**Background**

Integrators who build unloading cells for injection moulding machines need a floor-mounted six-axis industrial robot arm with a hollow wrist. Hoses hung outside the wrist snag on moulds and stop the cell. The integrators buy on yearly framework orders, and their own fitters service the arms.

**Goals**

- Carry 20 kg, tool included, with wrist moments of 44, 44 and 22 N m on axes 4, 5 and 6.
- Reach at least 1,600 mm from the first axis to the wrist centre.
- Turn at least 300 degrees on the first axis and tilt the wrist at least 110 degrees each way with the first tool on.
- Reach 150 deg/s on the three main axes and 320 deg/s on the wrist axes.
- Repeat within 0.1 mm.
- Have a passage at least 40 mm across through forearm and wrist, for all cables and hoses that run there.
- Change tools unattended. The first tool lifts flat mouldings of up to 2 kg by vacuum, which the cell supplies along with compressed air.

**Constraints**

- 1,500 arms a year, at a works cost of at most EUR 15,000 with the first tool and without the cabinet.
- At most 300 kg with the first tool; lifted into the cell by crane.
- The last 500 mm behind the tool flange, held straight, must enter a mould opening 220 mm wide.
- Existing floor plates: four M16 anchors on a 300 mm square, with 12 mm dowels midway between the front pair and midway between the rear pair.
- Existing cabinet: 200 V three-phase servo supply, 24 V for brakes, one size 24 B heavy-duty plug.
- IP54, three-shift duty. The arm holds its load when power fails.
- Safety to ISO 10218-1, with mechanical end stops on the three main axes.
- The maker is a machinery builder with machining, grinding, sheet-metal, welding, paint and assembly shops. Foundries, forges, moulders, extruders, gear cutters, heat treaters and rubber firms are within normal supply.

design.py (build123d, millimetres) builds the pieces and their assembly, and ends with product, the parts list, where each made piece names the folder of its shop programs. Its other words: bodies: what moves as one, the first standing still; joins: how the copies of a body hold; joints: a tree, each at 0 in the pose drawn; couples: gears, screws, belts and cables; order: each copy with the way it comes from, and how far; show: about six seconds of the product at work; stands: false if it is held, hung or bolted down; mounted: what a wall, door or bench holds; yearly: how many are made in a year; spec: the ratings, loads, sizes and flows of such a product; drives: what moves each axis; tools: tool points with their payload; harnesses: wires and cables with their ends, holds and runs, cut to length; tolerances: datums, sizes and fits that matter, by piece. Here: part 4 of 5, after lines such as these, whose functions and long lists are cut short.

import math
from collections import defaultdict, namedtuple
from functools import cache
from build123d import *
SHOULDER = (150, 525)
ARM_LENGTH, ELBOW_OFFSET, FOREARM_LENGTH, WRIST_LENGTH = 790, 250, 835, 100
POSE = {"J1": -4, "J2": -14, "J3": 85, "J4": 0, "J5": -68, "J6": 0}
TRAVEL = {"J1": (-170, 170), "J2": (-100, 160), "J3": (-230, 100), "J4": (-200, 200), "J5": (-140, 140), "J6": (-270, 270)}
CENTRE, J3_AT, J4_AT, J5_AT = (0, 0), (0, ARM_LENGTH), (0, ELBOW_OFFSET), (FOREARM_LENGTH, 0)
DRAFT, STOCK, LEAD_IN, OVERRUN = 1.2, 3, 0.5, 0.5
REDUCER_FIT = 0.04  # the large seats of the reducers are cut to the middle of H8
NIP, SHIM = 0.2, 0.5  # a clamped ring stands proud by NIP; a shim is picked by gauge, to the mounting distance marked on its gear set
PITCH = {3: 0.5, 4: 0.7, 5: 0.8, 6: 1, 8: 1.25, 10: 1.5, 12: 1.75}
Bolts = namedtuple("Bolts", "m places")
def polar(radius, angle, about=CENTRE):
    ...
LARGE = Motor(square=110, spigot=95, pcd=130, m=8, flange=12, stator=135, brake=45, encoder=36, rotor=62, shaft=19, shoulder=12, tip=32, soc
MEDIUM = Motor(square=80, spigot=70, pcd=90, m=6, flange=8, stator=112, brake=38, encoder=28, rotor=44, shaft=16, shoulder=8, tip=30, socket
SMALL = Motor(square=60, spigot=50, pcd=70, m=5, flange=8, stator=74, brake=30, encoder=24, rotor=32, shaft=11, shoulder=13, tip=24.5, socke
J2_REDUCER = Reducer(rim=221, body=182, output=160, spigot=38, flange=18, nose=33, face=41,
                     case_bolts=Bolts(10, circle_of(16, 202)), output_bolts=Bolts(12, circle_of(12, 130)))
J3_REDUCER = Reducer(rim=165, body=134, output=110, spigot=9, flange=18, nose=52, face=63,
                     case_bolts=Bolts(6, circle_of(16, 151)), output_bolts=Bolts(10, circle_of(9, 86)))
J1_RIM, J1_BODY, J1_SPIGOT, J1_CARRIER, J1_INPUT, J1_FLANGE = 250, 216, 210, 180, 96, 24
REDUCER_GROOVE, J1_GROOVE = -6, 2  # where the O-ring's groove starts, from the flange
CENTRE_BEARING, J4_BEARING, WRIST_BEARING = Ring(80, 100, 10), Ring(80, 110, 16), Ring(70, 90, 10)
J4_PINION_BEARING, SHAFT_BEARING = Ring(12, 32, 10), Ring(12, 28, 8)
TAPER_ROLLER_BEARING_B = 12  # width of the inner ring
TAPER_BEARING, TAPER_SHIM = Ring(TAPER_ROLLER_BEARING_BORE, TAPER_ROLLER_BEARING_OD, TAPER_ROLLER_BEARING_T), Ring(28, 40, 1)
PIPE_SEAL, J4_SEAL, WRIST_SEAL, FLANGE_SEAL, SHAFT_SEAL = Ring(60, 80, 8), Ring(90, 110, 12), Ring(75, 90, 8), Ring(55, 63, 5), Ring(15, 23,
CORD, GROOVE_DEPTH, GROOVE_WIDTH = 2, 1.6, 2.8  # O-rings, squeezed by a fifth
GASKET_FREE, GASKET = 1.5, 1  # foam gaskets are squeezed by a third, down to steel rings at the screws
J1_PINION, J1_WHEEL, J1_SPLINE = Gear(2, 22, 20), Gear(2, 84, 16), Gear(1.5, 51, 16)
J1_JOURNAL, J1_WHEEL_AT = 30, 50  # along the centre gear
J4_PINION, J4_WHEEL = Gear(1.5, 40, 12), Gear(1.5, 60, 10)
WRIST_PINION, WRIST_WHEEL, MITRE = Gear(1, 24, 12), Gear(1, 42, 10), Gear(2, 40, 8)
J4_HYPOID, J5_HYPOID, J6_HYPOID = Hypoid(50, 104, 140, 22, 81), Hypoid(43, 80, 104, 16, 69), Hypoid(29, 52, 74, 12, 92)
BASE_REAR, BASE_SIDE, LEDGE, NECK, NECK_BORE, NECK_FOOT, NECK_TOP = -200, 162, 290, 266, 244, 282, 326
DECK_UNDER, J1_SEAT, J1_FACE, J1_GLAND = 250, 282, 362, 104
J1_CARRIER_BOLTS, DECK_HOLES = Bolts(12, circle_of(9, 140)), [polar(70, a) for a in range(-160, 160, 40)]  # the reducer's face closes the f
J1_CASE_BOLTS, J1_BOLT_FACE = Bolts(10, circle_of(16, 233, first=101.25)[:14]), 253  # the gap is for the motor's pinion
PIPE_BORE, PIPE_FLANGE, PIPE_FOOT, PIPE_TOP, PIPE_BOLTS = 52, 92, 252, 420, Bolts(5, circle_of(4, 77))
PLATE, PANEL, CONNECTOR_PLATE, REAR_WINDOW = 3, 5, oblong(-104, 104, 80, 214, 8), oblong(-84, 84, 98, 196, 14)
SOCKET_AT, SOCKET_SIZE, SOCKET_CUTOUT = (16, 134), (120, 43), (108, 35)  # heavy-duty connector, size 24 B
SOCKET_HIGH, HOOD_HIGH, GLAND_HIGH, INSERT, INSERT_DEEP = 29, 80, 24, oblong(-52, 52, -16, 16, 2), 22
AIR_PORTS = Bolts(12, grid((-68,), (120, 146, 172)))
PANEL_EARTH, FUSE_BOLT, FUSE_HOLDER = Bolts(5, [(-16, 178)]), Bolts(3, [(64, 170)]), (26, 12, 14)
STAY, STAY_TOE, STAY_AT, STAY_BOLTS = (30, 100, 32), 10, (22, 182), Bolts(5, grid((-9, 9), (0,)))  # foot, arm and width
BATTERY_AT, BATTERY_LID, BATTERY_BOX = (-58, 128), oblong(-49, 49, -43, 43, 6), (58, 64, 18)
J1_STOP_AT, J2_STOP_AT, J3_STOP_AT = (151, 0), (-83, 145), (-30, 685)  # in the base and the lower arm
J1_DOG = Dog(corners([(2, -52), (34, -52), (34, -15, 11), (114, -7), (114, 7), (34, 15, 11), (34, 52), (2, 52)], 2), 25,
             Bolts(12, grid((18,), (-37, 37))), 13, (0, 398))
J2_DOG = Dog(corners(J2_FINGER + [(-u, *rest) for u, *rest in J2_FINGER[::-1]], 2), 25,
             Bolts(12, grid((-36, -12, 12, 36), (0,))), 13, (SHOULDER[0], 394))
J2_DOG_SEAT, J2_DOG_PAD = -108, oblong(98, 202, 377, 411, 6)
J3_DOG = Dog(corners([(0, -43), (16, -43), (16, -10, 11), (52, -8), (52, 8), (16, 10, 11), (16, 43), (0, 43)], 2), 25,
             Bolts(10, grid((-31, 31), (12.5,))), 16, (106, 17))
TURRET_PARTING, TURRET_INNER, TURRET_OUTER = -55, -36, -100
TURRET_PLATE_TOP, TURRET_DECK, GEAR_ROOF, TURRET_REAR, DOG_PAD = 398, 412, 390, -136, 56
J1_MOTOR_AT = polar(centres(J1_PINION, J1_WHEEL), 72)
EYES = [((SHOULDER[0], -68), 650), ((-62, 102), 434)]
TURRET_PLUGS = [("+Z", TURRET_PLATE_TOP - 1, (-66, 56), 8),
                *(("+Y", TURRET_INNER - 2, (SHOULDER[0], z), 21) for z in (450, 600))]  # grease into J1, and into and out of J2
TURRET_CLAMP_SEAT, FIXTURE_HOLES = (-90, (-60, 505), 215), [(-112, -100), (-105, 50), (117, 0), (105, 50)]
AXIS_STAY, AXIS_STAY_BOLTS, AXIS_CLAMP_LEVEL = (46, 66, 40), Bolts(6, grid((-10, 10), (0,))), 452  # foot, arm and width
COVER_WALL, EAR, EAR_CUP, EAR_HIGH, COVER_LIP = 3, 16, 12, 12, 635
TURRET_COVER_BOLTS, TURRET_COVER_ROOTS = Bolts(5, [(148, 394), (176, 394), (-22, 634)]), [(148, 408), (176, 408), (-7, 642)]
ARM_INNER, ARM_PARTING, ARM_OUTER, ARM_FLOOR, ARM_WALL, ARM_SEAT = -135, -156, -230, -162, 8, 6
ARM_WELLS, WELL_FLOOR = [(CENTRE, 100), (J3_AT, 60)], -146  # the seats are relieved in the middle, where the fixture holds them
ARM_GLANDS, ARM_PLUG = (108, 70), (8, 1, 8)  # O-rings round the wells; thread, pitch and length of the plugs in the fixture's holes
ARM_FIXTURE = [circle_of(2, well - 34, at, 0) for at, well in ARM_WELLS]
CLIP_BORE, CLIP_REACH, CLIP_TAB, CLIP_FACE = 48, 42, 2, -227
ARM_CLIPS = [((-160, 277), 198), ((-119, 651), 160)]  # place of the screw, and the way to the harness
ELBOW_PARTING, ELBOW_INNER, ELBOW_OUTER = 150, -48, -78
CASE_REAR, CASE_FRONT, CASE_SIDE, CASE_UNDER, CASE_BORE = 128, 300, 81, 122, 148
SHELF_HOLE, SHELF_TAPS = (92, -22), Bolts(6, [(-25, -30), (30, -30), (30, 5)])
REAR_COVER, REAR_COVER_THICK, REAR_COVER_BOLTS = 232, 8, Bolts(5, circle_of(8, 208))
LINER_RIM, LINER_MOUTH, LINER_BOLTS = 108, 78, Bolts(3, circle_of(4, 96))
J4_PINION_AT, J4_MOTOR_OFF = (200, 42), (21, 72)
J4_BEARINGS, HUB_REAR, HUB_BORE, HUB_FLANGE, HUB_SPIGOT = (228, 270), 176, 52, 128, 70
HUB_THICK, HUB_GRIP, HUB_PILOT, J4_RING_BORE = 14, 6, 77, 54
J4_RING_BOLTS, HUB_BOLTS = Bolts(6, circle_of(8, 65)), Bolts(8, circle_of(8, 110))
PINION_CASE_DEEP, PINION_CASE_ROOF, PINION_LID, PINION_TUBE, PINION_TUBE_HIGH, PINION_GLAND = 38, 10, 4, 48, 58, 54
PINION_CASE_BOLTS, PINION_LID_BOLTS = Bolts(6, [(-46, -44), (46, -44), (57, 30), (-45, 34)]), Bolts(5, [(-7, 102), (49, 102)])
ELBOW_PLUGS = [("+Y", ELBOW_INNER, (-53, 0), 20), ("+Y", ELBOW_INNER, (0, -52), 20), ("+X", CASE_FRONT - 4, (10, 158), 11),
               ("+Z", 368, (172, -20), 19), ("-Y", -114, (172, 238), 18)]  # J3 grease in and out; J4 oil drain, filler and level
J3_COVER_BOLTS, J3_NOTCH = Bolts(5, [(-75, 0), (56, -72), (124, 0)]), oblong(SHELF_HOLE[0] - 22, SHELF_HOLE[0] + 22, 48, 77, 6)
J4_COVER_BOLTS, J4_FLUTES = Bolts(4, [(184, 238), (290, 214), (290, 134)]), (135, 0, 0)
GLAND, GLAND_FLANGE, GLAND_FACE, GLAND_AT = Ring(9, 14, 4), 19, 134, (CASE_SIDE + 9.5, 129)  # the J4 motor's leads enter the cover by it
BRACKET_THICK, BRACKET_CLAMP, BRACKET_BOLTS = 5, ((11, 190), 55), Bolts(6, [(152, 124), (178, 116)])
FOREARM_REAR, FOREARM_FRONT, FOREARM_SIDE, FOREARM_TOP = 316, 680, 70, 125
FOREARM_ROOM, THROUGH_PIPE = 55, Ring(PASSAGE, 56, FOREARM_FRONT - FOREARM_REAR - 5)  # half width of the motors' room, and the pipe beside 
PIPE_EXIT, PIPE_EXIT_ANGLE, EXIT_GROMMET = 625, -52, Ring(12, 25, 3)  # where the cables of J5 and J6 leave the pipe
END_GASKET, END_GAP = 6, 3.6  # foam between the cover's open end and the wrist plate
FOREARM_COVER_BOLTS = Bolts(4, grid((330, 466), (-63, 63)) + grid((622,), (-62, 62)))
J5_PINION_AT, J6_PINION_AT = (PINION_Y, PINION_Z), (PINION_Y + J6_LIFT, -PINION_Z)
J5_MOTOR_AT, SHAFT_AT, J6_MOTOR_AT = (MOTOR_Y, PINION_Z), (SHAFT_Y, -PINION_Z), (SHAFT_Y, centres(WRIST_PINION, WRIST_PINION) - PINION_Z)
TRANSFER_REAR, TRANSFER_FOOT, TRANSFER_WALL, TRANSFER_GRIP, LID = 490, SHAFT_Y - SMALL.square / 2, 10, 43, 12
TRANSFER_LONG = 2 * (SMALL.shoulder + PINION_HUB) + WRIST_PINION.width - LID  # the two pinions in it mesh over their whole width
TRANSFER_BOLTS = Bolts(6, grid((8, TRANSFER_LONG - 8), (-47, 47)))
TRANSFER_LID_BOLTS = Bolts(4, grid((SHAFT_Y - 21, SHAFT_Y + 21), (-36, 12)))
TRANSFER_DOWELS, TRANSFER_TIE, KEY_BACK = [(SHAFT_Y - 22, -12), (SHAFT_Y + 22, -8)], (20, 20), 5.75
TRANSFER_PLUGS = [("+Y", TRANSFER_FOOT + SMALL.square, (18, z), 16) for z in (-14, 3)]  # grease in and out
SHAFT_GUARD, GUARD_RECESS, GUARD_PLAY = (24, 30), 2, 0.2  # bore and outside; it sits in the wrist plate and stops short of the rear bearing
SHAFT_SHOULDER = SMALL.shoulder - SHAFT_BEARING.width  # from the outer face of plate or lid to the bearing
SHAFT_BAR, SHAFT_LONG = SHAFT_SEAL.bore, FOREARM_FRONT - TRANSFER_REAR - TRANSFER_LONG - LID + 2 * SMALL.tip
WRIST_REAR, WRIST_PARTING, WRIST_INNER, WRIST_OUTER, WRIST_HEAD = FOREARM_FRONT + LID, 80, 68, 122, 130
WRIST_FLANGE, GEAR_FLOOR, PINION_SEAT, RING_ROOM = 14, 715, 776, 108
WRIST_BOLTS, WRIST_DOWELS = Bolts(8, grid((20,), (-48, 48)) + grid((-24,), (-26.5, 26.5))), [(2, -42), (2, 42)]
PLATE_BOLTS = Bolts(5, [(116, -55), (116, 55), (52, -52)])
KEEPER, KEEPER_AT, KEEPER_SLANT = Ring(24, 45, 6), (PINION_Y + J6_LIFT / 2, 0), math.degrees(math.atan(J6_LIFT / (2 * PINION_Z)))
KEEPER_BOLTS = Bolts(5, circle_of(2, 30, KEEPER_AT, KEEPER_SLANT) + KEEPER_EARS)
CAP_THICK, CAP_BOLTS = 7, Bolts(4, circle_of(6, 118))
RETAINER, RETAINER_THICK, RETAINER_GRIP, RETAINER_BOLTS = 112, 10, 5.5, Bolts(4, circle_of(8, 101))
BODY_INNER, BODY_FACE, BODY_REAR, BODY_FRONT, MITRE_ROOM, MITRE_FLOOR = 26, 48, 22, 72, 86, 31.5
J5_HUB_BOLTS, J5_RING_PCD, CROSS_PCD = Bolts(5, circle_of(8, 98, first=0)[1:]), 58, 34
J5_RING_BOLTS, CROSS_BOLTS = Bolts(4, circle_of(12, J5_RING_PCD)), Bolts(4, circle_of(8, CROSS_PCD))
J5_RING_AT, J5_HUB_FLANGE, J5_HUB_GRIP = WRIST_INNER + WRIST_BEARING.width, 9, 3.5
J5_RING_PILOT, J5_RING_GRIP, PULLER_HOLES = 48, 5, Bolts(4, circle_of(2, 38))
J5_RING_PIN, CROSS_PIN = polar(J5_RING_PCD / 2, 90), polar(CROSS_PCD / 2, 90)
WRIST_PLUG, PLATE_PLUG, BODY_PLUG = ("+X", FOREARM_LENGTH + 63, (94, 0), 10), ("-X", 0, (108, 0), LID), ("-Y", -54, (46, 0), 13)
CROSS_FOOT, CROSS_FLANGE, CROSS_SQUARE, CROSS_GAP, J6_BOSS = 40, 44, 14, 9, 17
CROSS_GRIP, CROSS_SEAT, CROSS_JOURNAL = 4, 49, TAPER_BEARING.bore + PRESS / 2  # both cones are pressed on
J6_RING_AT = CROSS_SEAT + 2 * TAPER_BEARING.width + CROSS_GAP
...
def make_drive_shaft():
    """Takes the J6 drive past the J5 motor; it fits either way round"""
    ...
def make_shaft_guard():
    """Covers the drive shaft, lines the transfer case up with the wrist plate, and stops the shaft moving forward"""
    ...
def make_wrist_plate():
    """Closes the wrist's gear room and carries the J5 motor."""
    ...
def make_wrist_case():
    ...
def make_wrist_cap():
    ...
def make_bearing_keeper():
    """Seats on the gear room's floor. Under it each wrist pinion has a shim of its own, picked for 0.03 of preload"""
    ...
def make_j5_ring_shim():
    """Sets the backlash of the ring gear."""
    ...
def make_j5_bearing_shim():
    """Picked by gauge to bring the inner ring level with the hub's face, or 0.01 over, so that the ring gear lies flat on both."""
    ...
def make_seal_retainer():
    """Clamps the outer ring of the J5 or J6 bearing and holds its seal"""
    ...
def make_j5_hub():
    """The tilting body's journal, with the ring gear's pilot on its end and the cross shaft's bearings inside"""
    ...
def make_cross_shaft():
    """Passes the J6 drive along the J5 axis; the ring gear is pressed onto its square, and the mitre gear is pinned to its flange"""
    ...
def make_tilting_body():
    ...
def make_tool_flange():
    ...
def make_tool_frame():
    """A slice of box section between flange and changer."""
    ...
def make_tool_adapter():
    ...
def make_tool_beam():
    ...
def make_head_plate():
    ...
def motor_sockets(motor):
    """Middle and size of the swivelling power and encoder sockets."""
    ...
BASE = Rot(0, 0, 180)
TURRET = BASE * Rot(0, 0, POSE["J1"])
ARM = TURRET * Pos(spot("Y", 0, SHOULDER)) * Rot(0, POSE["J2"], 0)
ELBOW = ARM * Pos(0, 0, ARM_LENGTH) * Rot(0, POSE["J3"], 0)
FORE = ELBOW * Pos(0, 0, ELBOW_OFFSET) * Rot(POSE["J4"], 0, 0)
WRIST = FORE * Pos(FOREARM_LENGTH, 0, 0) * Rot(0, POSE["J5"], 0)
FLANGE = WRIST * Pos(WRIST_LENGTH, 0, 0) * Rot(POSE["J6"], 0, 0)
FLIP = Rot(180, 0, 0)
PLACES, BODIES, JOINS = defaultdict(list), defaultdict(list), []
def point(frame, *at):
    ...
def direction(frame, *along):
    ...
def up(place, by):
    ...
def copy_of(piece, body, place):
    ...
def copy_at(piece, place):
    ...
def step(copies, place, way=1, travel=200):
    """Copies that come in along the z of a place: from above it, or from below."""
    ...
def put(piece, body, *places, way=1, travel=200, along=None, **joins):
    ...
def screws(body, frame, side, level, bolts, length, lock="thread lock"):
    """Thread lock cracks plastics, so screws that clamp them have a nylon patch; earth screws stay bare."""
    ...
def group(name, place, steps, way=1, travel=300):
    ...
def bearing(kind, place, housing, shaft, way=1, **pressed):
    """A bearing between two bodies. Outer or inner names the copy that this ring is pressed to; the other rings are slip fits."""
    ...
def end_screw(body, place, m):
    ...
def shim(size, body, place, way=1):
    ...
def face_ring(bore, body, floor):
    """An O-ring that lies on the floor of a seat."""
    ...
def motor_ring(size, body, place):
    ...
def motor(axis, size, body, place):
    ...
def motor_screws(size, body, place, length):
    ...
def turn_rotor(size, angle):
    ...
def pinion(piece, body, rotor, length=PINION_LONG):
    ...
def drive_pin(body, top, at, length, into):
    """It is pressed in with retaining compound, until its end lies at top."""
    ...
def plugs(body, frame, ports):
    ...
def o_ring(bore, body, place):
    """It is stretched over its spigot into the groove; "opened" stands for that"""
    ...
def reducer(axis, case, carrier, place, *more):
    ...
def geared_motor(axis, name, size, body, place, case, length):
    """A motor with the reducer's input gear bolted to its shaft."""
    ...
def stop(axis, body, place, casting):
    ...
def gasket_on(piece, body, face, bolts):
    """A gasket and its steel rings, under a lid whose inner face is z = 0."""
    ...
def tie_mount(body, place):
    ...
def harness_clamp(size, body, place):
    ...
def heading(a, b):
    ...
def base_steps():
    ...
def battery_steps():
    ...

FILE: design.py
def turret_steps():
    j1_dog, j2_dog = TURRET * on("-X", TURRET_REAR, J1_DOG.at, -90), TURRET * on("-Y", J2_DOG_SEAT, J2_DOG.at)
    axis_stay = TURRET * on("+Y", TURRET_INNER, AXIS_STAY_AT, 90)
    drive, wheel = motor("J1", "Large", "turret", J1_MOTOR), up(TURRET, J1_SEAT + 40) * Rot(0, 0, heading(CENTRE, J1_MOTOR_AT))
    gear = up(turn_rotor("Large", -90 - heading(J1_MOTOR_AT, CENTRE) + 180 / J1_PINION.teeth), LARGE.shoulder)
    plate, (piece, _, thick, _) = up(gear, 20.5), END_PLATES[END_SCREW[LARGE.shaft]]
    return [
        *group("turret", TURRET, [
            put("Turret", "turret", TURRET),
            put("Pipe seal", "turret", TURRET * on("-Z", GEAR_ROOF + 19), press="Turret-1"),
            *group("centre gear", TURRET, [
                put("Centre gear", "centre gear", wheel),
                bearing("Centre bearing", up(BASE, GEAR_ROOF), "turret", "centre gear", inner="Centre gear-1"),
                bearing("Centre bearing", up(wheel, J1_JOURNAL), "base", "centre gear", way=-1, inner="Centre gear-1")], way=-1),
            *group("J1 reducer", BASE, [reducer("J1", "turret", ("base", up(BASE, J1_SEAT)), up(TURRET, J1_SEAT),
                                                copy_of("J1 reducer input gear", "centre gear", wheel)),
                                        o_ring(J1_SPIGOT, "turret", up(TURRET, J1_FACE + J1_GROOVE + GROOVE_WIDTH / 2))], way=-1),
            screws("turret", TURRET, "-Z", J1_FACE - J1_FLANGE, J1_CASE_BOLTS, 40)]),
        screws("base", BASE, "-Z", J1_BOLT_FACE, J1_CARRIER_BOLTS, 50),
        *plugs("turret", TURRET, TURRET_PLUGS),
        put("Axis stay", "turret", axis_stay),
        screws("turret", axis_stay, "+Z", PANEL, AXIS_STAY_BOLTS, 16),
        motor_ring(LARGE, "turret", J1_MOTOR),
        *group("J1 motor", TURRET, [drive, put("J1 pinion", "J1 rotor", gear), put(piece, "J1 rotor", plate, travel=30),
                                    put("Button screw M6x16, thread lock", "J1 rotor", up(plate, thick), travel=40)]),
        motor_screws(LARGE, "turret", J1_MOTOR, 25),
        put("J1 dog", "turret", j1_dog),
        screws("turret", j1_dog, "+Z", J1_DOG.grip, J1_DOG.bolts, 30),
        put("J2 dog", "turret", j2_dog),
        screws("turret", j2_dog, "+Z", J2_DOG.grip, J2_DOG.bolts, 30),
        put("Eye bolt", "turret", *[TURRET * on("+Z", level, at) for at, level in EYES], travel=30),
    ]


def shoulder_steps():
    case = TURRET * on("-Y", TURRET_OUTER, SHOULDER, 90)
    return [
        *group("J2 reducer", case, [reducer("J2", "turret", ("lower arm", ARM * on("-Y", TURRET_OUTER)), case),
                                    o_ring(J2_REDUCER.body, "turret", up(case, REDUCER_GROOVE + GROOVE_WIDTH / 2))]),
        screws("turret", case, "+Z", J2_REDUCER.flange, J2_REDUCER.case_bolts, 35),
        motor_ring(LARGE, "turret", J2_MOTOR),
        *geared_motor("J2", "Large", LARGE, "turret", J2_MOTOR, case, 55),
        motor_screws(LARGE, "turret", J2_MOTOR, 25),
        *group("lower arm", case, [put("Lower arm", "lower arm", ARM),
                                   *stop("J2", "lower arm", ARM * on("+Y", ARM_INNER, J2_STOP_AT), "Lower arm-1"),
                                   *stop("J3", "lower arm", ARM * on("+Y", ARM_INNER, J3_STOP_AT), "Lower arm-1"),
                                   put("Taper plug", "lower arm", *[ARM * on("-Y", ARM_FLOOR - STOCK, at) for holes in ARM_FIXTURE for at in holes], travel=30),
                                   *[face_ring(gland, "lower arm", ARM * on("+Y", ARM_INNER - ARM_SEAT - GROOVE_DEPTH, at))
                                     for gland, (at, _) in zip(ARM_GLANDS, ARM_WELLS)]]),
        screws("lower arm", ARM, "-Y", ARM_FLOOR, J2_REDUCER.output_bolts, 40),
    ]


def j4_drive_steps():
    housing, size = ELBOW * on("+Z", CASE_UNDER, J4_PINION_AT), J4_PINION_BEARING
    shaft = up(housing, -PINION_CASE_ROOF) * Rot(0, 0, heading(CENTRE, J4_MOTOR_OFF))
    tail, lid = WHEEL_LONG[J4_HYPOID], -PINION_CASE_DEEP - PINION_LID
    return [
        face_ring(PINION_GLAND, "elbow", up(housing, GROOVE_DEPTH) * FLIP),
        *group("J4 drive", housing, [
            put("Pinion housing", "elbow", housing),
            bearing("J4 pinion bearing", up(housing, PINION_TUBE_HIGH - size.width), "elbow", "J4 pinion", outer="Pinion housing-1"),
            shim(size, "J4 pinion", up(housing, PINION_TUBE_HIGH)),
            put("J4 hypoid pinion", "J4 pinion", shaft),
            put("J4 pinion sleeve", "J4 pinion", housing, way=-1),
            bearing("J4 pinion bearing", shaft, "elbow", "J4 pinion", way=-1, outer="Pinion housing-1"),
            put("Key 4x10", "J4 pinion", up(shaft, KEY_BACK + 0.5 - tail), along=shaft * on("+X", 0), travel=8),
            put("J4 wheel", "J4 pinion", shaft * FLIP),
            *end_screw("J4 pinion", up(shaft * FLIP, tail), 4),
            motor_ring(SMALL, "elbow", J4_MOTOR),
            motor("J4", "Small", "elbow", J4_MOTOR),
            motor_screws(SMALL, "elbow", J4_MOTOR, 16),
            *pinion("J4 motor pinion", "J4 rotor", turn_rotor("Small", 90 - heading(J4_MOTOR_OFF, CENTRE) + 180 / J4_PINION.teeth), J4_PINION.width),
            put("Pinion lid", "elbow", up(housing, lid), way=-1),
            screws("elbow", housing, "-Z", lid, PINION_LID_BOLTS, 12)], way=-1),
        screws("elbow", housing, "-Z", lid, PINION_CASE_BOLTS, 55),
    ]


def elbow_steps():
    case, axis, hub = ELBOW * on("-Y", ELBOW_OUTER), ELBOW * on("+X", 0, J4_AT), FORE * on("+X", HUB_REAR)
    cover = up(axis, CASE_REAR - REAR_COVER_THICK)
    dog = ELBOW * on("+X", J3_DOG.at[0] - J3_DOG.thick / 2, (ELBOW_OUTER, J3_DOG.at[1]), 180)
    return [
        *group("elbow", case, [
            put("Elbow housing", "elbow", ELBOW),
            *plugs("elbow", ELBOW, ELBOW_PLUGS),
            bearing("J4 bearing", up(axis, J4_BEARINGS[1]), "elbow", "forearm", outer="Elbow housing-1"),
            put("J4 seal", "elbow", up(axis, CASE_FRONT - 1) * FLIP, way=-1, press="Elbow housing-1"),
            *group("forearm", axis, [put("Forearm", "forearm", FORE), put("Forearm hub", "forearm", hub, way=-1),
                                     screws("forearm", FORE, "-X", FOREARM_REAR - HUB_GRIP, HUB_BOLTS, 20)]),
            bearing("J4 bearing", up(axis, J4_BEARINGS[0]), "elbow", "forearm", way=-1, outer="Elbow housing-1"),
            put("Hub nut", "forearm", FORE * on("-X", J4_BEARINGS[0])),
            *group("J4 ring gear", hub, [put("J4 ring gear", "forearm", hub), put("J4 ring shim", "forearm", hub)], way=-1),
            screws("forearm", hub, "-Z", -10, J4_RING_BOLTS, 20),
            *group("rear cover", axis, [put("Rear cover", "elbow", cover), put("J4 seal", "elbow", up(axis, CASE_REAR + 2), press="Rear cover-1"),
                                        o_ring(CASE_BORE, "elbow", up(axis, CASE_REAR + 7))], way=-1),
            screws("elbow", cover, "-Z", 5, REAR_COVER_BOLTS, 12),
            put("Bore liner", "elbow", up(cover, -5), way=-1),
            screws("elbow", cover, "-Z", -2, LINER_BOLTS, 8),
            *j4_drive_steps(),
            *group("J3 reducer", case, [reducer("J3", "elbow", ("lower arm", ARM * on("-Y", ELBOW_OUTER, J3_AT)), case),
                                        o_ring(J3_REDUCER.body, "elbow", up(case, REDUCER_GROOVE + GROOVE_WIDTH / 2))]),
            screws("elbow", case, "+Z", J3_REDUCER.flange, J3_REDUCER.case_bolts, 30),
            motor_ring(MEDIUM, "elbow", J3_MOTOR),
            *geared_motor("J3", "Medium", MEDIUM, "elbow", J3_MOTOR, case, 20),
            motor_screws(MEDIUM, "elbow", J3_MOTOR, 20),
            put("J3 dog", "elbow", dog, along=case),
            screws("elbow", dog, "+X", J3_DOG.grip, J3_DOG.bolts, 35),
            put("Harness bracket", "elbow", case),
            screws("elbow", case, "+Z", BRACKET_THICK, BRACKET_BOLTS, 16)], way=-1),
        screws("lower arm", ARM, "-Y", ARM_FLOOR, about(J3_REDUCER.output_bolts, J3_AT), 40),
    ]


def transfer_steps():
    lid, along = TRANSFER * Pos(TRANSFER_LONG, 0, 0), FORE * on("+X", 0)
    return [
        put("Transfer case", "forearm", TRANSFER),
        motor_ring(SMALL, "forearm", J6_MOTOR),
        *group("J6 motor", along, [motor("J6", "Small", "forearm", J6_MOTOR),
                                   *pinion("Wrist pinion", "J6 rotor", turn_rotor("Small", 180 / WRIST_PINION.teeth))], way=-1),
        motor_screws(SMALL, "forearm", J6_MOTOR, 16),
        put("Dowel 4x12", "forearm", *[lid * on("+X", -5, at) for at in TRANSFER_DOWELS], press="Transfer case-1"),
        put("Transfer lid", "forearm", lid, along=along),
        screws("forearm", lid, "+X", LID - 4, TRANSFER_LID_BOLTS, 16),
        *plugs("forearm", TRANSFER, TRANSFER_PLUGS),
        *tie_mount("forearm", TRANSFER_MOUNT),
    ]


def wrist_plate_steps():
    along, shaft = FORE * on("+X", 0), FORE * on("+X", FOREARM_FRONT + SMALL.tip - SHAFT_LONG, SHAFT_AT)
    front, rear = up(shaft, SHAFT_LONG - SMALL.tip), up(shaft, SMALL.tip) * FLIP

    def gear(end):
        return [put("Key 4x10", "drive shaft", up(end, SMALL.tip - KEY_BACK), along=end * on("+X", 0)), *pinion("Wrist pinion", "drive shaft", end)]

    return [
        put("Wrist plate", "forearm", FORE * Pos(FOREARM_FRONT, 0, 0), along=along),
        *plugs("forearm", FORE * Pos(FOREARM_FRONT, 0, 0), [PLATE_PLUG]),
        put("Shaft seal", "forearm", up(front, GUARD_RECESS), way=-1, press="Wrist plate-1"),
        bearing("Shaft bearing", up(front, SHAFT_SHOULDER), "forearm", "drive shaft", outer="Wrist plate-1"),
        put("Drive shaft", "drive shaft", shaft, way=-1),
        *gear(front),
        put("Shaft guard", "forearm", front * FLIP),
        bearing("Shaft bearing", up(rear, SHAFT_SHOULDER), "forearm", "drive shaft"),
        *gear(rear),
    ]


def wrist_pinion_steps(axis, at):
    shaft, body = FORE * on("+X", GEAR_FLOOR, at, 180 + 180 / WRIST_WHEEL.teeth), f"{axis} pinion"
    front, rear, tail = up(shaft, PINION_SEAT - GEAR_FLOOR - TAPER_SHIM.width), up(shaft, TAPER_SHIM.width), WHEEL_LONG[J5_HYPOID]
    cartridge = [
        put("Pinion shim", "forearm", front, way=-1),
        *group(body, shaft, [
            put(f"{axis} hypoid pinion", body, shaft),
            *[bearing("Pinion bearing", back, "forearm", body, way=-1, inner=f"{axis} hypoid pinion-1") for back in (front * FLIP, rear)],
            put("Key 4x10", body, up(shaft, KEY_BACK + 0.5 - tail), along=shaft * on("+X", 0))], way=-1),
        put("Pinion shim", "forearm", shaft, way=-1)]
    return cartridge, [put("Wrist wheel", body, shaft * FLIP), *end_screw(body, up(shaft * FLIP, tail), 4)]

def tilting_steps():
    j5, j6, face = WRIST * on("+Y", 0), WRIST * on("+X", 0), FLANGE * on("+X", 0)
    cross, rib = j5 * Rot(0, 0, 180 / MITRE.teeth), up(j5, CROSS_SEAT + TAPER_BEARING.width)
    return [
        put("Tilting body", "wrist", WRIST),
        *plugs("wrist", WRIST, [BODY_PLUG]),
        put("Flange seal", "wrist", up(j6, MITRE_FLOOR - FLANGE_SEAL.width), press="Tilting body-1"),
        *group("flange", j6, [
            put("Tool flange", "flange", face),
            *group("J6 retainer", j6, [put("Seal retainer", "wrist", up(j6, BODY_FRONT)),
                                       put("Wrist seal", "wrist", up(j6, BODY_FRONT + RETAINER_THICK) * FLIP, way=-1, press="Seal retainer-2")], way=-1),
            bearing("Wrist bearing", up(j6, BODY_FRONT - WRIST_BEARING.width), "wrist", "flange", way=-1),
            put("Flange mitre gear", "flange", up(face, -WRIST_LENGTH), way=-1),
            drive_pin("flange", up(face, -MITRE_SINK), MITRE_PIN, 30, "Tool flange-1"),
            put("Sealing washer", "flange", *[face * Pos(*at, -MITRE_SINK) for at in MITRE_BOLTS.places], travel=40),
            screws("flange", face, "+Z", SEAL_WASHER.width - MITRE_SINK, MITRE_BOLTS, 30)]),
        screws("wrist", j6, "+Z", BODY_FRONT + RETAINER_GRIP, RETAINER_BOLTS, 12),
        *group("J5 hub", j5, [
            put("J5 hub", "wrist", up(j5, BODY_FACE)),
            bearing("Cross shaft bearing", rib * FLIP, "wrist", "cross shaft", outer="J5 hub-1", inner="Cross shaft-1"),
            *group("cross shaft", j5, [put("Cross shaft", "cross shaft", up(cross, CROSS_FOOT)), put("Cross mitre gear", "cross shaft", cross, way=-1),
                                       drive_pin("cross shaft", up(cross, CROSS_FOOT + CROSS_GRIP + 1.5), CROSS_PIN, 12, "Cross shaft-1"),
                                       screws("cross shaft", cross, "+Z", CROSS_FOOT + CROSS_GRIP, CROSS_BOLTS, 10),
                                       shim(TAPER_BEARING, "cross shaft", up(j5, CROSS_SEAT - SHIM))], way=-1),
            put("Cross shaft sleeve", "cross shaft", up(j5, CROSS_SEAT + TAPER_ROLLER_BEARING_B)),
            bearing("Cross shaft bearing", up(rib, CROSS_GAP), "wrist", "cross shaft", outer="J5 hub-1", inner="Cross shaft-1")]),
        screws("wrist", WRIST, "+Y", BODY_FACE + J5_HUB_GRIP, J5_HUB_BOLTS, 12),
        put("J5 bearing shim", "wrist", up(j5, WRIST_INNER - SHIM)),
    ]


def wrist_steps():
    along, rings, cap = FORE * on("+X", 0), WRIST * on("+Y", J5_RING_AT), FORE * on("+Y", WRIST_OUTER, J5_AT)
    cross, retainer = WRIST * on("+Y", J6_RING_AT) * Rot(0, 0, 180 / MITRE.teeth), FORE * on("-Y", WRIST_INNER, J5_AT)
    (j5_pinion, j5_wheel), (j6_pinion, j6_wheel) = wrist_pinion_steps("J5", J5_PINION_AT), wrist_pinion_steps("J6", J6_PINION_AT)
    pipe = FORE * Rot(PIPE_EXIT_ANGLE - 90, 0, 0)
    return [
        put("Through pipe", "forearm", pipe, along=along, travel=THROUGH_PIPE.width + 20, glue="Forearm-1"),
        put("Exit grommet", "forearm", pipe * Pos(PIPE_EXIT, 0, 0), travel=10, press="Through pipe-1"),
        {"group": "wrist", "steps": [
            put("Wrist case", "forearm", FORE),
            bearing("Wrist bearing", WRIST * on("+Y", WRIST_INNER), "forearm", "wrist", way=-1),
            *group("J5 retainer", retainer, [put("Seal retainer", "forearm", retainer),
                                             put("Wrist seal", "forearm", up(retainer, RETAINER_THICK) * FLIP, way=-1, press="Seal retainer-1")]),
            screws("forearm", retainer, "+Z", RETAINER_GRIP, RETAINER_BOLTS, 12),
            *group("tilting body", rings, tilting_steps(), way=-1),
            put("J5 ring shim", "wrist", rings),
            put("J5 ring gear", "wrist", rings),
            drive_pin("wrist", up(rings, J5_RING_GRIP), J5_RING_PIN, 12, "J5 hub-1"),
            screws("wrist", rings, "+Z", J5_RING_GRIP, J5_RING_BOLTS, 12),
            *j5_pinion,
            shim(TAPER_BEARING, "cross shaft", cross),
            put("J6 ring gear", "cross shaft", cross, press="Cross shaft-1"),
            *end_screw("cross shaft", up(cross, J6_BOSS), 6),
            *j6_pinion,
            put("Bearing keeper", "forearm", up(along, GEAR_FLOOR - KEEPER.width), way=-1),
            screws("forearm", FORE, "-X", GEAR_FLOOR - KEEPER.width, KEEPER_BOLTS, 16),
            *j5_wheel, *j6_wheel,
            *group("wrist cap", cap, [put("Wrist cap", "forearm", cap), o_ring(RING_ROOM, "forearm", up(cap, -3))]),
            screws("forearm", cap, "+Z", CAP_THICK - 4, CAP_BOLTS, 10),
            *plugs("forearm", FORE, [WRIST_PLUG]),
            put("Dowel 5x28", "forearm", *[FORE * on("+X", FOREARM_FRONT - 8, at) for at in WRIST_DOWELS], way=-1, press="Wrist case-1"),
            *group("wrist plate", along, wrist_plate_steps(), way=-1),
            screws("forearm", FORE, "-X", FOREARM_FRONT + 6, PLATE_BOLTS, 16),
            motor_ring(SMALL, "forearm", J5_MOTOR),
            *group("J5 motor", along, [motor("J5", "Small", "forearm", J5_MOTOR), *pinion("Wrist pinion", "J5 rotor", J5_MOTOR)], way=-1),
            motor_screws(SMALL, "forearm", J5_MOTOR, 16),
            *group("J6 drive", along, transfer_steps(), way=-1)]},
        # Wrist and both motors are one unit, which is run on the bench, laid into the forearm's open side and drawn back onto its dowels.
        {"put": ["@wrist"], "path": [direction(FORE, 9, 0, 0), direction(FORE, 0, 200, 0)]},
        screws("forearm", FORE, "+X", WRIST_REAR + WRIST_FLANGE, WRIST_BOLTS, 40),
        screws("forearm", TRANSFER, "+Y", TRANSFER_FOOT + TRANSFER_GRIP, TRANSFER_BOLTS, 55),
    ]


def tool_steps():
    face, plate = FLANGE * on("+X", 0), FLANGE * on("-Y", BEAM[1] / 2 + HEAD_THICK)
    return [
        put("Dowel 4x12", "flange", face * Pos(*TOOL_PIN, -5), press="Tool flange-1"),
        *group("tool frame", face, [put("Tool frame", "flange", FLANGE, along=face), put("Tool gland", "flange", FRAME_GLAND, along=face, travel=80),
                                    put("Gland nut", "flange", FLANGE * on("-X", FLANGE_SPIGOT[1] + OVERRUN))]),
        screws("flange", face, "+Z", TOOL_FRAME_WALL, TOOL_BOLTS, 16),
        put("Dowel 4x12", "flange", MASTER * Pos(*CHANGER_PIN, -7), press="Tool frame-1"),
        step([copy_of("Changer master", "flange", MASTER), copy_of("Changer tool plate", "flange", TOOL_PLATE)], face),
        screws("flange", face, "+Z", TOOL_FRAME[0] + 12, CHANGER_BOLTS, 20),
        *[put("Air elbow", "flange", half * port) for half, ports in ((MASTER, MASTER_PORTS), (TOOL_PLATE, TOOL_PORTS)) for port in ports],
        *group("beam", face, [put("Tool beam", "flange", FLANGE * Pos(BEAM_AT, 0, 0)), put("Tool adapter", "flange", up(face, ADAPTER_AT), way=-1),
                              screws("flange", FLANGE, "-X", ADAPTER_AT + 8, BEAM_BOLTS, 20)]),
        screws("flange", face, "+Z", BEAM_AT, ADAPTER_BOLTS, 25),
        put("Head plate", "flange", plate, way=-1),
        screws("flange", plate, "-Z", 0, HEAD_BOLTS, 16),
        put("Suction stem", "flange", *STEM_PLACES),
        put("Stem nut", "flange", *[stem * on("-Z", -HEAD_THICK) for stem in STEM_PLACES]),
        put("Suction cup", "flange", *[up(stem, -40) * FLIP for stem in STEM_PLACES]),
        put("Air elbow", "flange", *[up(stem, STEM_LONG / 2) for stem in STEM_PLACES]),
        put("Relief valve", "flange", VALVE),
    ]


def closing_steps():
    cover = FOREARM_SIDE + GASKET
    return [
        put("Cover gland", "elbow", COVER_GLAND, along=ELBOW * on("+Y", 0)),
        *[step for clamp in CLAMPS.values() for step in harness_clamp(*clamp)],
        *[step for k, (clip, grip) in enumerate(zip(CLIPS, GRIPS), 1)
          for step in group(f"conduit end {k}", CLIPS[1], [put("Harness clip", "lower arm", clip),
                                                           put("Conduit grip", "lower arm", grip, travel=60, clamp=f"Harness clip-{k}")])],
        screws("lower arm", ARM, "-Y", CLIP_FACE - CLIP_TAB, Bolts(6, [at for at, _ in ARM_CLIPS]), 12),
        put("Turret cover", "turret", TURRET, along=TURRET * on("+Y", 0), travel=300),
        screws("turret", TURRET, "+Y", TURRET_INNER + COVER_WALL, TURRET_COVER_BOLTS, 12, "nylon patch"),
        put("J3 cover", "elbow", ELBOW, along=ELBOW * on("+Y", 0), travel=300),
        screws("elbow", ELBOW, "+Y", ELBOW_INNER + COVER_WALL, J3_COVER_BOLTS, 12, "nylon patch"),
        put("J4 cover", "elbow", ELBOW, along=ELBOW * on("+Y", 0)),
        screws("elbow", ELBOW, "+Y", CASE_SIDE + COVER_WALL, J4_COVER_BOLTS, 8, "nylon patch"),
        *gasket_on("Cover gasket", "forearm", FORE * on("-Y", cover), FOREARM_COVER_BOLTS),
        put("End gasket", "forearm", FORE * on("+X", FOREARM_FRONT - (END_GASKET + END_GAP) / 2), along=FORE * on("+Y", 0), glue="Wrist plate-1"),
        put("Forearm cover", "forearm", FORE, along=FORE * on("+Y", 0)),
        screws("forearm", FORE, "+Y", cover + COVER_WALL, FOREARM_COVER_BOLTS, 10),
    ]


PANEL_FACE, BATTERY = BASE * on("+X", BASE_REAR - GASKET), BASE * on("-Y", BASE_SIDE + GASKET, BATTERY_AT)
SOCKET, *AIR_INLETS = [BASE * on("-X", BASE_REAR - GASKET - PANEL, at) for at in (SOCKET_AT, *AIR_PORTS.places)]
CLAMPS = {"axis": (AXIS_CLAMP, "turret", TURRET * on("-X", AXIS_CLAMP.high / 2, (0, AXIS_CLAMP_LEVEL), 90)),
          "turret": (ARM_CLAMP, "turret", TURRET * on("-X", *TURRET_CLAMP_SEAT)),
          "elbow": (ARM_CLAMP, "elbow", ELBOW * on("+Y", ELBOW_OUTER, *BRACKET_CLAMP))}
CABLE_STAY, EARTH, FUSE = [PANEL_FACE * Pos(*at) for at in (STAY_AT, *PANEL_EARTH.places, *FUSE_BOLT.places)]
TRANSFER, FRAME_GLAND = FORE * Pos(TRANSFER_REAR, 0, 0), FLANGE * on("+X", TOOL_FRAME_WALL)
TRANSFER_MOUNT = TRANSFER * on("+Y", TRANSFER_FOOT + SMALL.square, TRANSFER_TIE)
COVER_GLAND = ELBOW * on("-X", GLAND_FACE - 0.2, GLAND_AT)
J1_MOTOR, J2_MOTOR = TURRET * on("-Z", TURRET_DECK, J1_MOTOR_AT, -90), TURRET * on("-Y", TURRET_INNER, SHOULDER, 90)
J3_MOTOR, J4_MOTOR = ELBOW * on("-Y", ELBOW_INNER), ELBOW * on("-Z", CASE_UNDER, moved([J4_MOTOR_OFF], J4_PINION_AT)[0], 90)
J5_MOTOR, J6_MOTOR = FORE * on("+X", FOREARM_FRONT, J5_MOTOR_AT), FORE * on("+X", TRANSFER_REAR, J6_MOTOR_AT)
# The lower clip's ring lies outward, clear of the base when the arm leans right back.
CLIPS = [ARM * on(side, level, *clip) for (side, level), clip in zip((("+Y", CLIP_FACE - CLIP_TAB), ("-Y", CLIP_FACE)), ARM_CLIPS)]
GRIPS = [clip * on("+Y", 0, CLIP_CENTRE) for clip in CLIPS]
MASTER, TOOL_PLATE = FLANGE * on("+X", TOOL_FRAME[0]), FLANGE * on("+X", TOOL_FRAME[0] + CHANGER_HALF)
VALVE = FLANGE * on("-Z", -BEAM[2] / 2, (VALVE_AT, 0), 180)
STEM_PLACES = [FLANGE * on("+Y", BEAM[1] / 2 + HEAD_THICK, at, 180 + math.copysign(30, at[1])) for at in STEMS]
ORDER = [*base_steps(), *turret_steps(), *shoulder_steps(), *elbow_steps(), *wrist_steps(), *tool_steps(), *battery_steps(), *closing_steps()]


# ======== Wiring
# All supplies come from the controller in its own cabinet, through the connector at the base:
#   200 V three-phase from the six-axis amplifier: 10 A to J1 and J2, 5.5 A to J3, 2.6 A to J4, J5 and J6 (three times that at peak)
#   24 V from the brake outputs, 1 A at most each, in the motor's power plug; the stop circuit cuts amplifier and brakes on two channels
#   5 V and a serial pair from the axis card to each encoder; 6 V from the four cells in the base, behind a 0.5 A fuse, keeps the counts
#   24 V and two inputs for the changer's lock sensors; three air lines lock and free the changer and carry the vacuum
# In the base's connector, phases, earths and brakes have the power modules (1 to 40), encoders and changer the signal modules (41 to 90).
# Power goes by loose fine-stranded wires in sleeves, which bear the joints' twist. Each encoder has three twisted pairs in a screen.
POWER = {"Large": ("M23 6", 2.5, 10), "Medium": ("M17 6", 1, 5.5), "Small": ("M12 power 6", 0.5, 2.6)}  # plug, mm2, amps
# Contacts for U, V, W, earth and the brake's two cores. Earth has the leading contact that is bonded to the shell:
# the third place of the M23 insert (1, 2, earth, 4, 5, 6), and the last of the M17 and M12 inserts (5 + PE).
POWER_PINS = {"Large": (1, 2, 6, 3, 4, 5), "Medium": (1, 2, 3, 6, 4, 5), "Small": (1, 2, 3, 6, 4, 5)}
SIGNAL = {"Large": "M12 8", "Medium": "M12 8", "Small": "M8 8"}
EARTH_PINS, BRAKE_PINS, ENCODER_PINS, CHANGER_PINS = 20, 28, 40, 82  # the pin before the first
POWER_CORES = [("U", "brown"), ("V", "black"), ("W", "grey"), ("PE", "green-yellow"), ("BRAKE+", "red"), ("BRAKE-", "white")]
ENCODER_CORES = [("DATA+", "green"), ("DATA-", "yellow"), ("+5V", "red"), ("0V", "black"), ("+6V", "pink"), ("CELL 0V", "grey"), ("SCREEN", "screen")]
SHARED_NETS, AIR_LINES = ("PE", "+6V", "CELL 0V"), ("lock", "free", "vacuum")
SERVOS = [("Large", LARGE, 1, J1_MOTOR, "+Y"), ("Large", LARGE, 2, J2_MOTOR, "+Z"), ("Medium", MEDIUM, 1, J3_MOTOR, "+Z"),
          ("Small", SMALL, 1, J4_MOTOR, "+Z"), ("Small", SMALL, 2, J5_MOTOR, "-Y"),
          ("Small", SMALL, 3, J6_MOTOR, "+Z")]  # with the way their sockets are swivelled


def end(copy, by, place, **more):
    return {"on": copy, "by": by, "at": point(place, 0, 0, 0), "out": direction(place, 0, 0, 1), "row": direction(place, 0, 1, 0), **more}


def hold(frame, at, along, **by):
    return {"at": point(frame, *at), "along": direction(frame, *Vector(along).normalized()), **by}


def led(frame, *points):
    return [point(frame, *at) for at in points]


def motor_ends():
    for axis, (name, size, number, place, side) in enumerate(SERVOS, 1):
        for (middle, block), (lead, part, plug) in zip(motor_sockets(size), (("power", "brake", POWER[name][0]), ("encoder", "encoder", SIGNAL[name]))):
            yield f"J{axis} {lead}", end(f"{name} motor {part}-{number}", plug, place * Pos(middle) * on(side, block / 2), keyed="by the length of its branch")


def power_wires():
    for k, (name, *_) in enumerate(SERVOS):
        _, section, amps = POWER[name]
        leads = [*((3 * k + n, section, amps) for n in (1, 2, 3)), (EARTH_PINS + k + 1, section, 0), *((BRAKE_PINS + 2 * k + n, 0.5, 1) for n in (1, 2))]
        for pin, (net, colour), (base, size, load) in zip(POWER_PINS[name], POWER_CORES, leads):
            yield [net if net in SHARED_NETS else f"J{k + 1} {net}", f"base.{base}", f"J{k + 1} power.{pin}", f"{size} mm2 {colour} flex PTFE 600 V", load]


def encoder_pin(axis, pin):
    return ENCODER_PINS + len(ENCODER_CORES) * (axis - 1) + pin


def encoder_cable(axis):
    return {"kind": "6x0.14 screened twisted-pair PTFE robot cable", "from": "base", "to": f"J{axis} encoder",
            "cores": [[net if net in SHARED_NETS else f"J{axis} {net}", str(encoder_pin(axis, pin)), str(pin), colour, load]
                      for pin, ((net, colour), load) in enumerate(zip(ENCODER_CORES, (0.02, 0.02, 0.15, 0.15, 0.01, 0.01, 0)), 1)]}


def tube(start, finish):
    return {"kind": "white PU hose", "d": 4, "from": start, "to": finish}


def elbow_end(number, place):
    return end(f"Air elbow-{number}", "fitting", place * on("+X", ELBOW_MOUTH[0], ELBOW_MOUTH[1:]))


def covered(cover, *via):
    return {"via": list(via), "cover": cover}


ARM_HARNESS = {
    "name": "Arm", "after": "@conduit end 2",
    # The base socket is this harness's own plug, and the hood is what it mates with.
    "ends": {"base": end("Connector hood-1", "heavy-duty", SOCKET * on("-Z", -INSERT_DEEP), drawn="Base socket-1", amps=16),
             "cells": end("Battery holder-1", "lead", BATTERY * on("+Z", BATTERY_BOX[2], (2 - BATTERY_BOX[0] / 2, 0))),
             "cell splice": {"by": "splice", **hold(BASE, (-118, 88, 134), (0, -1, 0))},
             "fuse": end("Fuse holder-1", "solder", FUSE * on("+Z", FUSE_HOLDER[2], turn=90), pitch=FUSE_HOLDER[0] - 8),
             "earth": {**end("Connector plate-1", "ring M5", EARTH * on("-Y", 0)), "row": direction(EARTH, 0, 0, 1)},
             **dict(motor_ends()),
             **{f"{line} in": end(f"Air inlet-{k}", "fitting", inlet * on("-Z", -20)) for k, (line, inlet) in enumerate(zip(AIR_LINES, AIR_INLETS), 1)},
             **{f"{line} out": elbow_end(k, MASTER * port) for k, (line, port) in enumerate(zip(AIR_LINES, MASTER_PORTS), 1)},
             "changer": end("Changer master-1", "M8 4", MASTER * on("-X", -18, (-64, 27)), fitted_in_place=True)},  # a field-wired plug
    "holds": {"stay": hold(CABLE_STAY, (0, -31, STAY[1] - 8), (0, 0, 1), tie="Cable stay-1"),
              **{name: hold(place, (0, 0, size.high / 2), (1, 0, 0), by=copy_at(f"Harness clamp {size.bore}", place)) for name, (size, _, place) in CLAMPS.items()},
              "J1 and J2": hold(TURRET, (-40, 6, 520), (-1, 0.1, 0.35)),
              **{f"{part} {k}": hold(grip, (0, 0, z), (0, 0, way), by=f"Conduit grip-{k}")
                 for k, grip, way in zip((1, 2), GRIPS, (1, -1)) for part, z in (("grip", 0), ("cuff", 28))},
              "J3": hold(ELBOW, (*SHELF_HOLE, 72), (0, 0, -1)),
              "J4": hold(COVER_GLAND, (0, 0, 5), (0, 0, -1), by="Cover gland-1"),
              "forearm": hold(FORE, spot("X", PIPE_EXIT, polar(THROUGH_PIPE.outer / 2, PIPE_EXIT_ANGLE)), spot("X", 0, polar(1, PIPE_EXIT_ANGLE)),
                              by="Exit grommet-1"),
              "J5 and J6": hold(FORE, (610, 56, -44), (-0.55, 1, 0)),
              "J6": hold(TRANSFER_MOUNT, (MOUNT_BRIDGE, 0, MOUNT_HIGH + 4), (1, 0, 0), tie="Tie mount-1"),
              "flange": hold(FRAME_GLAND, (0, 0, 12), (0, 0, 1), by="Tool gland-1")},
    "runs": [["base", 80, "stay"], ["earth", 145, "stay"], ["fuse", 95, "stay"],
             ["cells", 190, "cell splice", 75, "stay"], *[[f"{line} in", 135, "stay"] for line in AIR_LINES],
             covered("sleeve", "stay", 645, *led(BASE, (-45, 40, 110), (-60, 50, 50), (-15, 15, 45), (0, 0, 95), (0, 0, PIPE_FOOT + 10)),
                     "axis", 87, "J1 and J2", 105, "turret"),
             covered("sleeve", "J1 and J2", 215, *led(TURRET, (-138, 38, 535)), "J1 power"),
             ["J1 and J2", 235, *led(TURRET, (-104, 18, 555), (-65, 25, 606)), "J1 encoder"],
             covered("sleeve", "J1 and J2", 365, *led(TURRET, (-102, 2, 548), (-70, -11, 600), (70, -11, 598)), "J2 power"),
             ["J1 and J2", 490, *led(TURRET, (-100, -8, 558), (-65, -22, 610), (110, -22, 612), (168, 40, 600)), "J2 encoder"],
             covered("sleeve", "turret", 680, *led(TURRET, (-110, -150, 460), (-45, -255, 425), (60, -305, 465), (45, -285, 580)), "grip 1", 28, "cuff 1"),
             covered("conduit 36", "cuff 1", 365, *led(ARM, (-205, -232, 440)), "cuff 2"),
             covered("sleeve", "cuff 2", 28, "grip 2", 570, *led(ARM, (-95, -212, 775), (20, -212, 795), (115, -160, 825)), "elbow"),
             covered("sleeve", "elbow", 215, *led(ELBOW, (58, -50, 200), (90, -30, 150)), "J3"), ["J3", 100, "J3 power"], ["J3", 145, "J3 encoder"],
             covered("sleeve", "elbow", 255, *led(ELBOW, (62, -35, 200), (82, 30, 160), (92, 75, 135)), "J4"),
             ["J4", 165, "J4 power"], ["J4", 150, "J4 encoder"],
             covered("grey spiral", "elbow", 682, *led(ELBOW, (75, -25, 238), (CASE_REAR + 20, 0, ELBOW_OFFSET - 7), (CASE_FRONT, -6, ELBOW_OFFSET - 5)),
                     *led(FORE, (PIPE_EXIT - 45, -6, 0)), "forearm"),
             ["forearm", 50, "J5 and J6"], ["J5 and J6", 75, "J5 power"], ["J5 and J6", 90, "J5 encoder"],
             ["J5 and J6", 158, *led(FORE, (570, 96, -42), (550, 108, 0)), "J6"], ["J6", 45, "J6 power"], ["J6", 95, "J6 encoder"],
             covered("grey sleeve", "elbow", 1000, *led(ELBOW, (70, -28, 255), (CASE_REAR + 20, 0, ELBOW_OFFSET + 9), (CASE_FRONT, 9, ELBOW_OFFSET + 5)),
                     *led(FORE, (PIPE_EXIT - 30, 11, 11), (FOREARM_FRONT, 0, 0), (FOREARM_LENGTH - 50, 0, 0)), *led(WRIST, (40, 0, 0)), "flange"),
             covered("sleeve", "flange", 170, *led(FLANGE, (42, -45, -15), (55, -85, -45)), "changer"),
             ["flange", 235, *led(FLANGE, (40, 45, 18), (30, 62, 60), (40, 25, 90)), "lock out"],
             *[["flange", 100, *led(FLANGE, (42, 40, z)), f"{line} out"] for line, z in (("free", 8), ("vacuum", -15))]],
    "wires": [*power_wires(), ["PE", f"base.{EARTH_PINS + 7}", "earth.1", "2.5 mm2 green-yellow"],
              ["CELL+", "cells.1", "fuse.1", "AWG24 red", 0.01], ["+6V", "fuse.2", "cell splice.1", "AWG24 red", 0.01],
              ["CELL 0V", "cells.2", "cell splice.2", "AWG24 black", 0.01],
              *[[net, f"cell splice.{pole}", f"base.{encoder_pin(axis, 4 + pole)}", f"AWG26 {colour}", 0.01]
                for pole, net, colour in ((1, "+6V", "red"), (2, "CELL 0V", "black")) for axis in range(1, 7)],
              *[[net, f"base.{CHANGER_PINS + pin}", f"changer.{pin}", f"0.25 mm2 {colour} flex PTFE", 0.2]
                for pin, (net, colour) in enumerate((("+24V", "brown"), ("LOCKED", "white"), ("TOOL 0V", "blue"), ("FREE", "black")), 1)]],
    "cables": [*map(encoder_cable, range(1, 7)), *[tube(f"{line} in", f"{line} out") for line in AIR_LINES]],
}
TOOL_TUBES = {
    "name": "Tool tubes",
    "ends": {**{f"port {k}": elbow_end(len(MASTER_PORTS) + k, TOOL_PLATE * port) for k, port in enumerate(TOOL_PORTS[:4], 1)},
             **{f"cup {k}": elbow_end(len(MASTER_PORTS + TOOL_PORTS) + k, up(stem, STEM_LONG / 2)) for k, stem in enumerate(STEM_PLACES, 1)}},
    "holds": {"beam": hold(FLANGE, (310, BEAM[1] / 2 + 5, -12), (1, 0, 0), tie="Tool beam-1")},
    "runs": [*[[f"port {k}", length, "beam"] for k, length in enumerate((225, 188, 188, 186), 1)],
             *[["beam", length, f"cup {k}"] for k, length in enumerate((245, 215, 305, 280), 1)]],
    "cables": [tube(f"port {k}", f"cup {k}") for k in range(1, 5)],
}
VALVE_TUBE = {
    "name": "Valve tube",
    "ends": {"port": elbow_end(len(MASTER_PORTS + TOOL_PORTS), TOOL_PLATE * TOOL_PORTS[-1]),
             "valve": end("Relief valve-1", "fitting", VALVE * on("+X", VALVE_MOUTH[0], VALVE_MOUTH[1:]))},
    "runs": [["port", 205, "valve"]],
    "cables": [tube("port", "valve")],
}
CONTROLLER_CABLE = {
    "name": "Controller cable",  # it goes on along the floor to the cabinet
    "ends": {"hood": end("Base socket-1", "heavy-duty", up(SOCKET, SOCKET_HIGH + HOOD_HIGH + GLAND_HIGH), drawn="Connector hood-1", amps=16),
             "controller": {"by": "open", "at": point(BASE, -410, 420, 16), "out": direction(BASE, 0, -1, 0)}},
    "runs": [["hood", 505, *led(BASE, (-405, 18, 120), (-428, 105, 82), (-415, 260, 22)), "controller"]],
    "cables": [{"kind": "black hybrid robot connection cable, power cores and signal pairs screened apart", "d": 30, "from": "hood", "to": "controller", "amps": 10}],
}
HARNESSES = [ARM_HARNESS, TOOL_TUBES, VALVE_TUBE, CONTROLLER_CABLE]


# ======== Pieces and mechanism
YELLOW, BLACK, GREY = "#f7d916", "#17191b", "#3a3e42"
IRON, CAST_ALU, BAR_ALU, GEAR_STEEL, SHEET = "ductile iron", "aluminium A356", "aluminium 6061-T6", "case-hardening steel 16MnCr5", "mild steel S235"
MOTORS = {"Large": (LARGE, "AC servo motor 2.5 kW, 9 N m, peak 27 N m, 6000 rpm, 200 V, IP67, with shaft seal, 14 N m spring brake and absolute encoder",
                    (5300, 1900, 1900, 260, 25)),
          "Medium": (MEDIUM, "AC servo motor 1.1 kW, 3.6 N m, peak 11 N m, 6000 rpm, 200 V, IP67, with shaft seal, 6 N m spring brake and absolute encoder",
                     (2500, 850, 900, 140, 15)),
          "Small": (SMALL, "AC servo motor 400 W, 1.3 N m, peak 4.4 N m, 6000 rpm, 200 V, IP67, with shaft seal, 1.9 N m spring brake and absolute encoder",
                    (950, 320, 420, 70, 10))}
BEARINGS = {"Centre bearing": (CENTRE_BEARING, "thin section ball bearing 6816, 80 x 100 x 10, static 15 kN"),
            "J4 bearing": (J4_BEARING, "angular contact ball bearing 7916, 80 x 110 x 16, static 31 kN"),
            "J4 pinion bearing": (J4_PINION_BEARING, "angular contact ball bearing 7201, 12 x 32 x 10"),
            "Shaft bearing": (SHAFT_BEARING, "sealed ball bearing 6001-2RS, 12 x 28 x 8"),
            **dict.fromkeys(("Pinion bearing", "Cross shaft bearing"), (TAPER_BEARING, "taper roller bearing 30203, 17 x 40 x 13.25")),
            "Wrist bearing": (WRIST_BEARING, "crossed roller bearing 70 x 90 x 10, static 30 kN")}


def made(material, finish, *names):
    return {name: {"folder": name.lower().replace(" ", "_"), "material": material, "finish": finish} for name in names}


def bought(what, finish="ground steel", material="alloy steel", **more):
    return {"bought": what, "finish": finish, "material": material, **more}


def threads(bolts, start, end, male=False, pitch=None):
    return [{"male": male, "d": bolts.m, "pitch": pitch or PITCH[bolts.m], "from": [*at, start], "to": [*at, end]} for at in bolts.places]


def thread(m, start, end, male=False, pitch=None):
    return threads(Bolts(m, [CENTRE]), start, end, male, pitch)


def port_threads(ports):
    return [{"male": False, "d": 6, "pitch": PITCH[6], "from": point(port, 0, 0, 0), "to": point(port, 0, 0, -8)} for port in ports]


def motor_pieces(name, size, what, grams):
    m = END_SCREW[size.shaft]
    looks = {"stator": ("black paint", "steel"), "rotor": ("ground steel", "steel"), "brake": ("blackened steel", "steel"),
             "encoder": ("#c0281e plastic", "PBT-GF30"), "encoder board": ("green plastic", "FR4")}
    parts = {f"{name} motor {part}": bought(what, *look, grams=g) for (part, look), g in zip(looks.items(), grams)}
    parts[f"{name} motor rotor"]["threads"] = thread(m, size.tip, size.tip - 3 * m)
    return parts


def reducer_pieces(axis, what, grams, carrier_threads):
    return {f"{axis} reducer case": bought(what, "blackened steel", grams=grams[0]),
            f"{axis} reducer carrier": bought(what, grams=grams[1], threads=carrier_threads),
            f"{axis} reducer input gear": bought(what, grams=grams[2])}


def output_threads(size):
    return threads(size.output_bolts, size.face, size.face - 2 * size.output_bolts.m - 2)


def hypoid_pieces(axis, size):
    what, tail = f"hypoid reducer gear set {size.ratio}:1, ring {size.outer}, hardened and lapped as a pair", WHEEL_LONG[size] - 0.5
    return {f"{axis} ring gear": bought(what), f"{axis} hypoid pinion": bought(what, threads=thread(4, -tail, 12 - tail))}


def hinge(name, parent, child, frame, side, level=0, at=CENTRE):
    joint = {"name": name, "type": "hinge", "on": parent, "moves": child, "at": point(frame, *spot(side, level, at)), "axis": direction(frame, *spot(side, 1))}
    return {**joint, "range": [end - POSE[name] for end in TRAVEL[name]]} if name in TRAVEL else joint


def spindle(name, parent, *where):
    return hinge(name, parent, name, *where)


def unit(follows, drive, ratio, *between):
    return {"follows": follows, "drive": drive, "ratio": ratio, "between": between, "unit": True}


def mesh(follows, drive, gears, *between):
    return {"follows": follows, "drive": drive, "ratio": -gears[1].teeth / gears[0].teeth, "between": between}


def servo(joint, size, number, rated, peak, speed):
    return {"joint": joint, "by": [f"{size} motor stator-{number}", f"{size} motor rotor-{number}"],
            "rated": rated, "peak": peak, "speed": speed, "brake": True}


def bore(side, level, at, d, size="H7"):
    return {"at": list(spot(side, level, at)), "d": d, "size": size, "position": 0.08}


def reducer_bore(side, level, at, d):
    return {**bore(side, level, at, d + REDUCER_FIT, "JS8"), "position": 0.12}


def nipped(side, face, floor, at=CENTRE):
    """The two faces whose distance leaves a wrist bearing's outer ring proud."""
    return [{"at": list(spot(side, level, polar(WRIST_BEARING.outer / 2 + out, 90, at))), "place": 0.03} for level, out in ((face, 5), (floor, -1))]


def drawing(datums, *features):
    return {"general": "ISO 2768-mK", "datums": datums, "features": features}


def copies(name, piece):
    return [place * piece for place in PLACES[name]]


if __name__ == "__main__":
    assembly = Compound(children=[
        PLACES["Base"][0] * make_base(),  # Base-1
        PLACES["Turret"][0] * make_turret(),  # Turret-1
        PLACES["Lower arm"][0] * make_lower_arm(),  # Lower arm-1
        PLACES["Elbow housing"][0] * make_elbow_housing(),  # Elbow housing-1
        PLACES["Pinion housing"][0] * make_pinion_housing(),  # Pinion housing-1
        PLACES["Forearm"][0] * make_forearm(),  # Forearm-1
        PLACES["Forearm cover"][0] * make_forearm_cover(),  # Forearm cover-1
        PLACES["Wrist case"][0] * make_wrist_case(),  # Wrist case-1
        PLACES["Tilting body"][0] * make_tilting_body(),  # Tilting body-1

        PLACES["Turret cover"][0] * make_turret_cover(),  # Turret cover-1
        PLACES["J3 cover"][0] * make_j3_cover(),  # J3 cover-1
        PLACES["J4 cover"][0] * make_j4_cover(),  # J4 cover-1
        PLACES["Rear cover"][0] * make_rear_cover(),  # Rear cover-1
        PLACES["Wrist plate"][0] * make_wrist_plate(),  # Wrist plate-1
        PLACES["Wrist cap"][0] * make_wrist_cap(),  # Wrist cap-1
        *copies("Seal retainer", make_seal_retainer()),  # Seal retainer
        PLACES["Transfer case"][0] * make_transfer_case(),  # Transfer case-1
        PLACES["Transfer lid"][0] * make_transfer_lid(),  # Transfer lid-1
        PLACES["Tool frame"][0] * make_tool_frame(),  # Tool frame-1
        PLACES["Tool adapter"][0] * make_tool_adapter(),  # Tool adapter-1
        PLACES["Tool beam"][0] * make_tool_beam(),  # Tool beam-1
        PLACES["Head plate"][0] * make_head_plate(),  # Head plate-1
        PLACES["Centre gear"][0] * make_centre_gear(),  # Centre gear-1
        PLACES["J1 pinion"][0] * make_j1_pinion(),  # J1 pinion-1
        PLACES["J4 motor pinion"][0] * make_j4_motor_pinion(),  # J4 motor pinion-1
        PLACES["J4 wheel"][0] * make_j4_wheel(),  # J4 wheel-1
        *copies("Wrist pinion", make_wrist_pinion()),  # Wrist pinion
        *copies("Wrist wheel", make_wrist_wheel()),  # Wrist wheel
        PLACES["Drive shaft"][0] * make_drive_shaft(),  # Drive shaft-1
        PLACES["Cross shaft"][0] * make_cross_shaft(),  # Cross shaft-1
        PLACES["Tool flange"][0] * make_tool_flange(),  # Tool flange-1
        PLACES["J5 hub"][0] * make_j5_hub(),  # J5 hub-1
        PLACES["Forearm hub"][0] * make_forearm_hub(),  # Forearm hub-1
        PLACES["Cable pipe"][0] * make_cable_pipe(),  # Cable pipe-1
        PLACES["Through pipe"][0] * make_through_pipe(),  # Through pipe-1
        PLACES["Shaft guard"][0] * make_shaft_guard(),  # Shaft guard-1
        PLACES["J4 pinion sleeve"][0] * make_j4_pinion_sleeve(),  # J4 pinion sleeve-1
        PLACES["Cross shaft sleeve"][0] * make_cross_shaft_sleeve(),  # Cross shaft sleeve-1
        *copies("Small end plate", make_small_end_plate()),  # Small end plate
        *copies("Large end plate", make_large_end_plate()),  # Large end plate
        PLACES["Bearing keeper"][0] * make_bearing_keeper(),  # Bearing keeper-1
        PLACES["J4 ring shim"][0] * make_j4_ring_shim(),  # J4 ring shim-1
        PLACES["J5 ring shim"][0] * make_j5_ring_shim(),  # J5 ring shim-1
        PLACES["J5 bearing shim"][0] * make_j5_bearing_shim(),  # J5 bearing shim-1
        PLACES["Bore liner"][0] * make_bore_liner(),  # Bore liner-1
        PLACES["J1 dog"][0] * make_j1_dog(),  # J1 dog-1
        PLACES["J2 dog"][0] * make_j2_dog(),  # J2 dog-1
        PLACES["J3 dog"][0] * make_j3_dog(),  # J3 dog-1
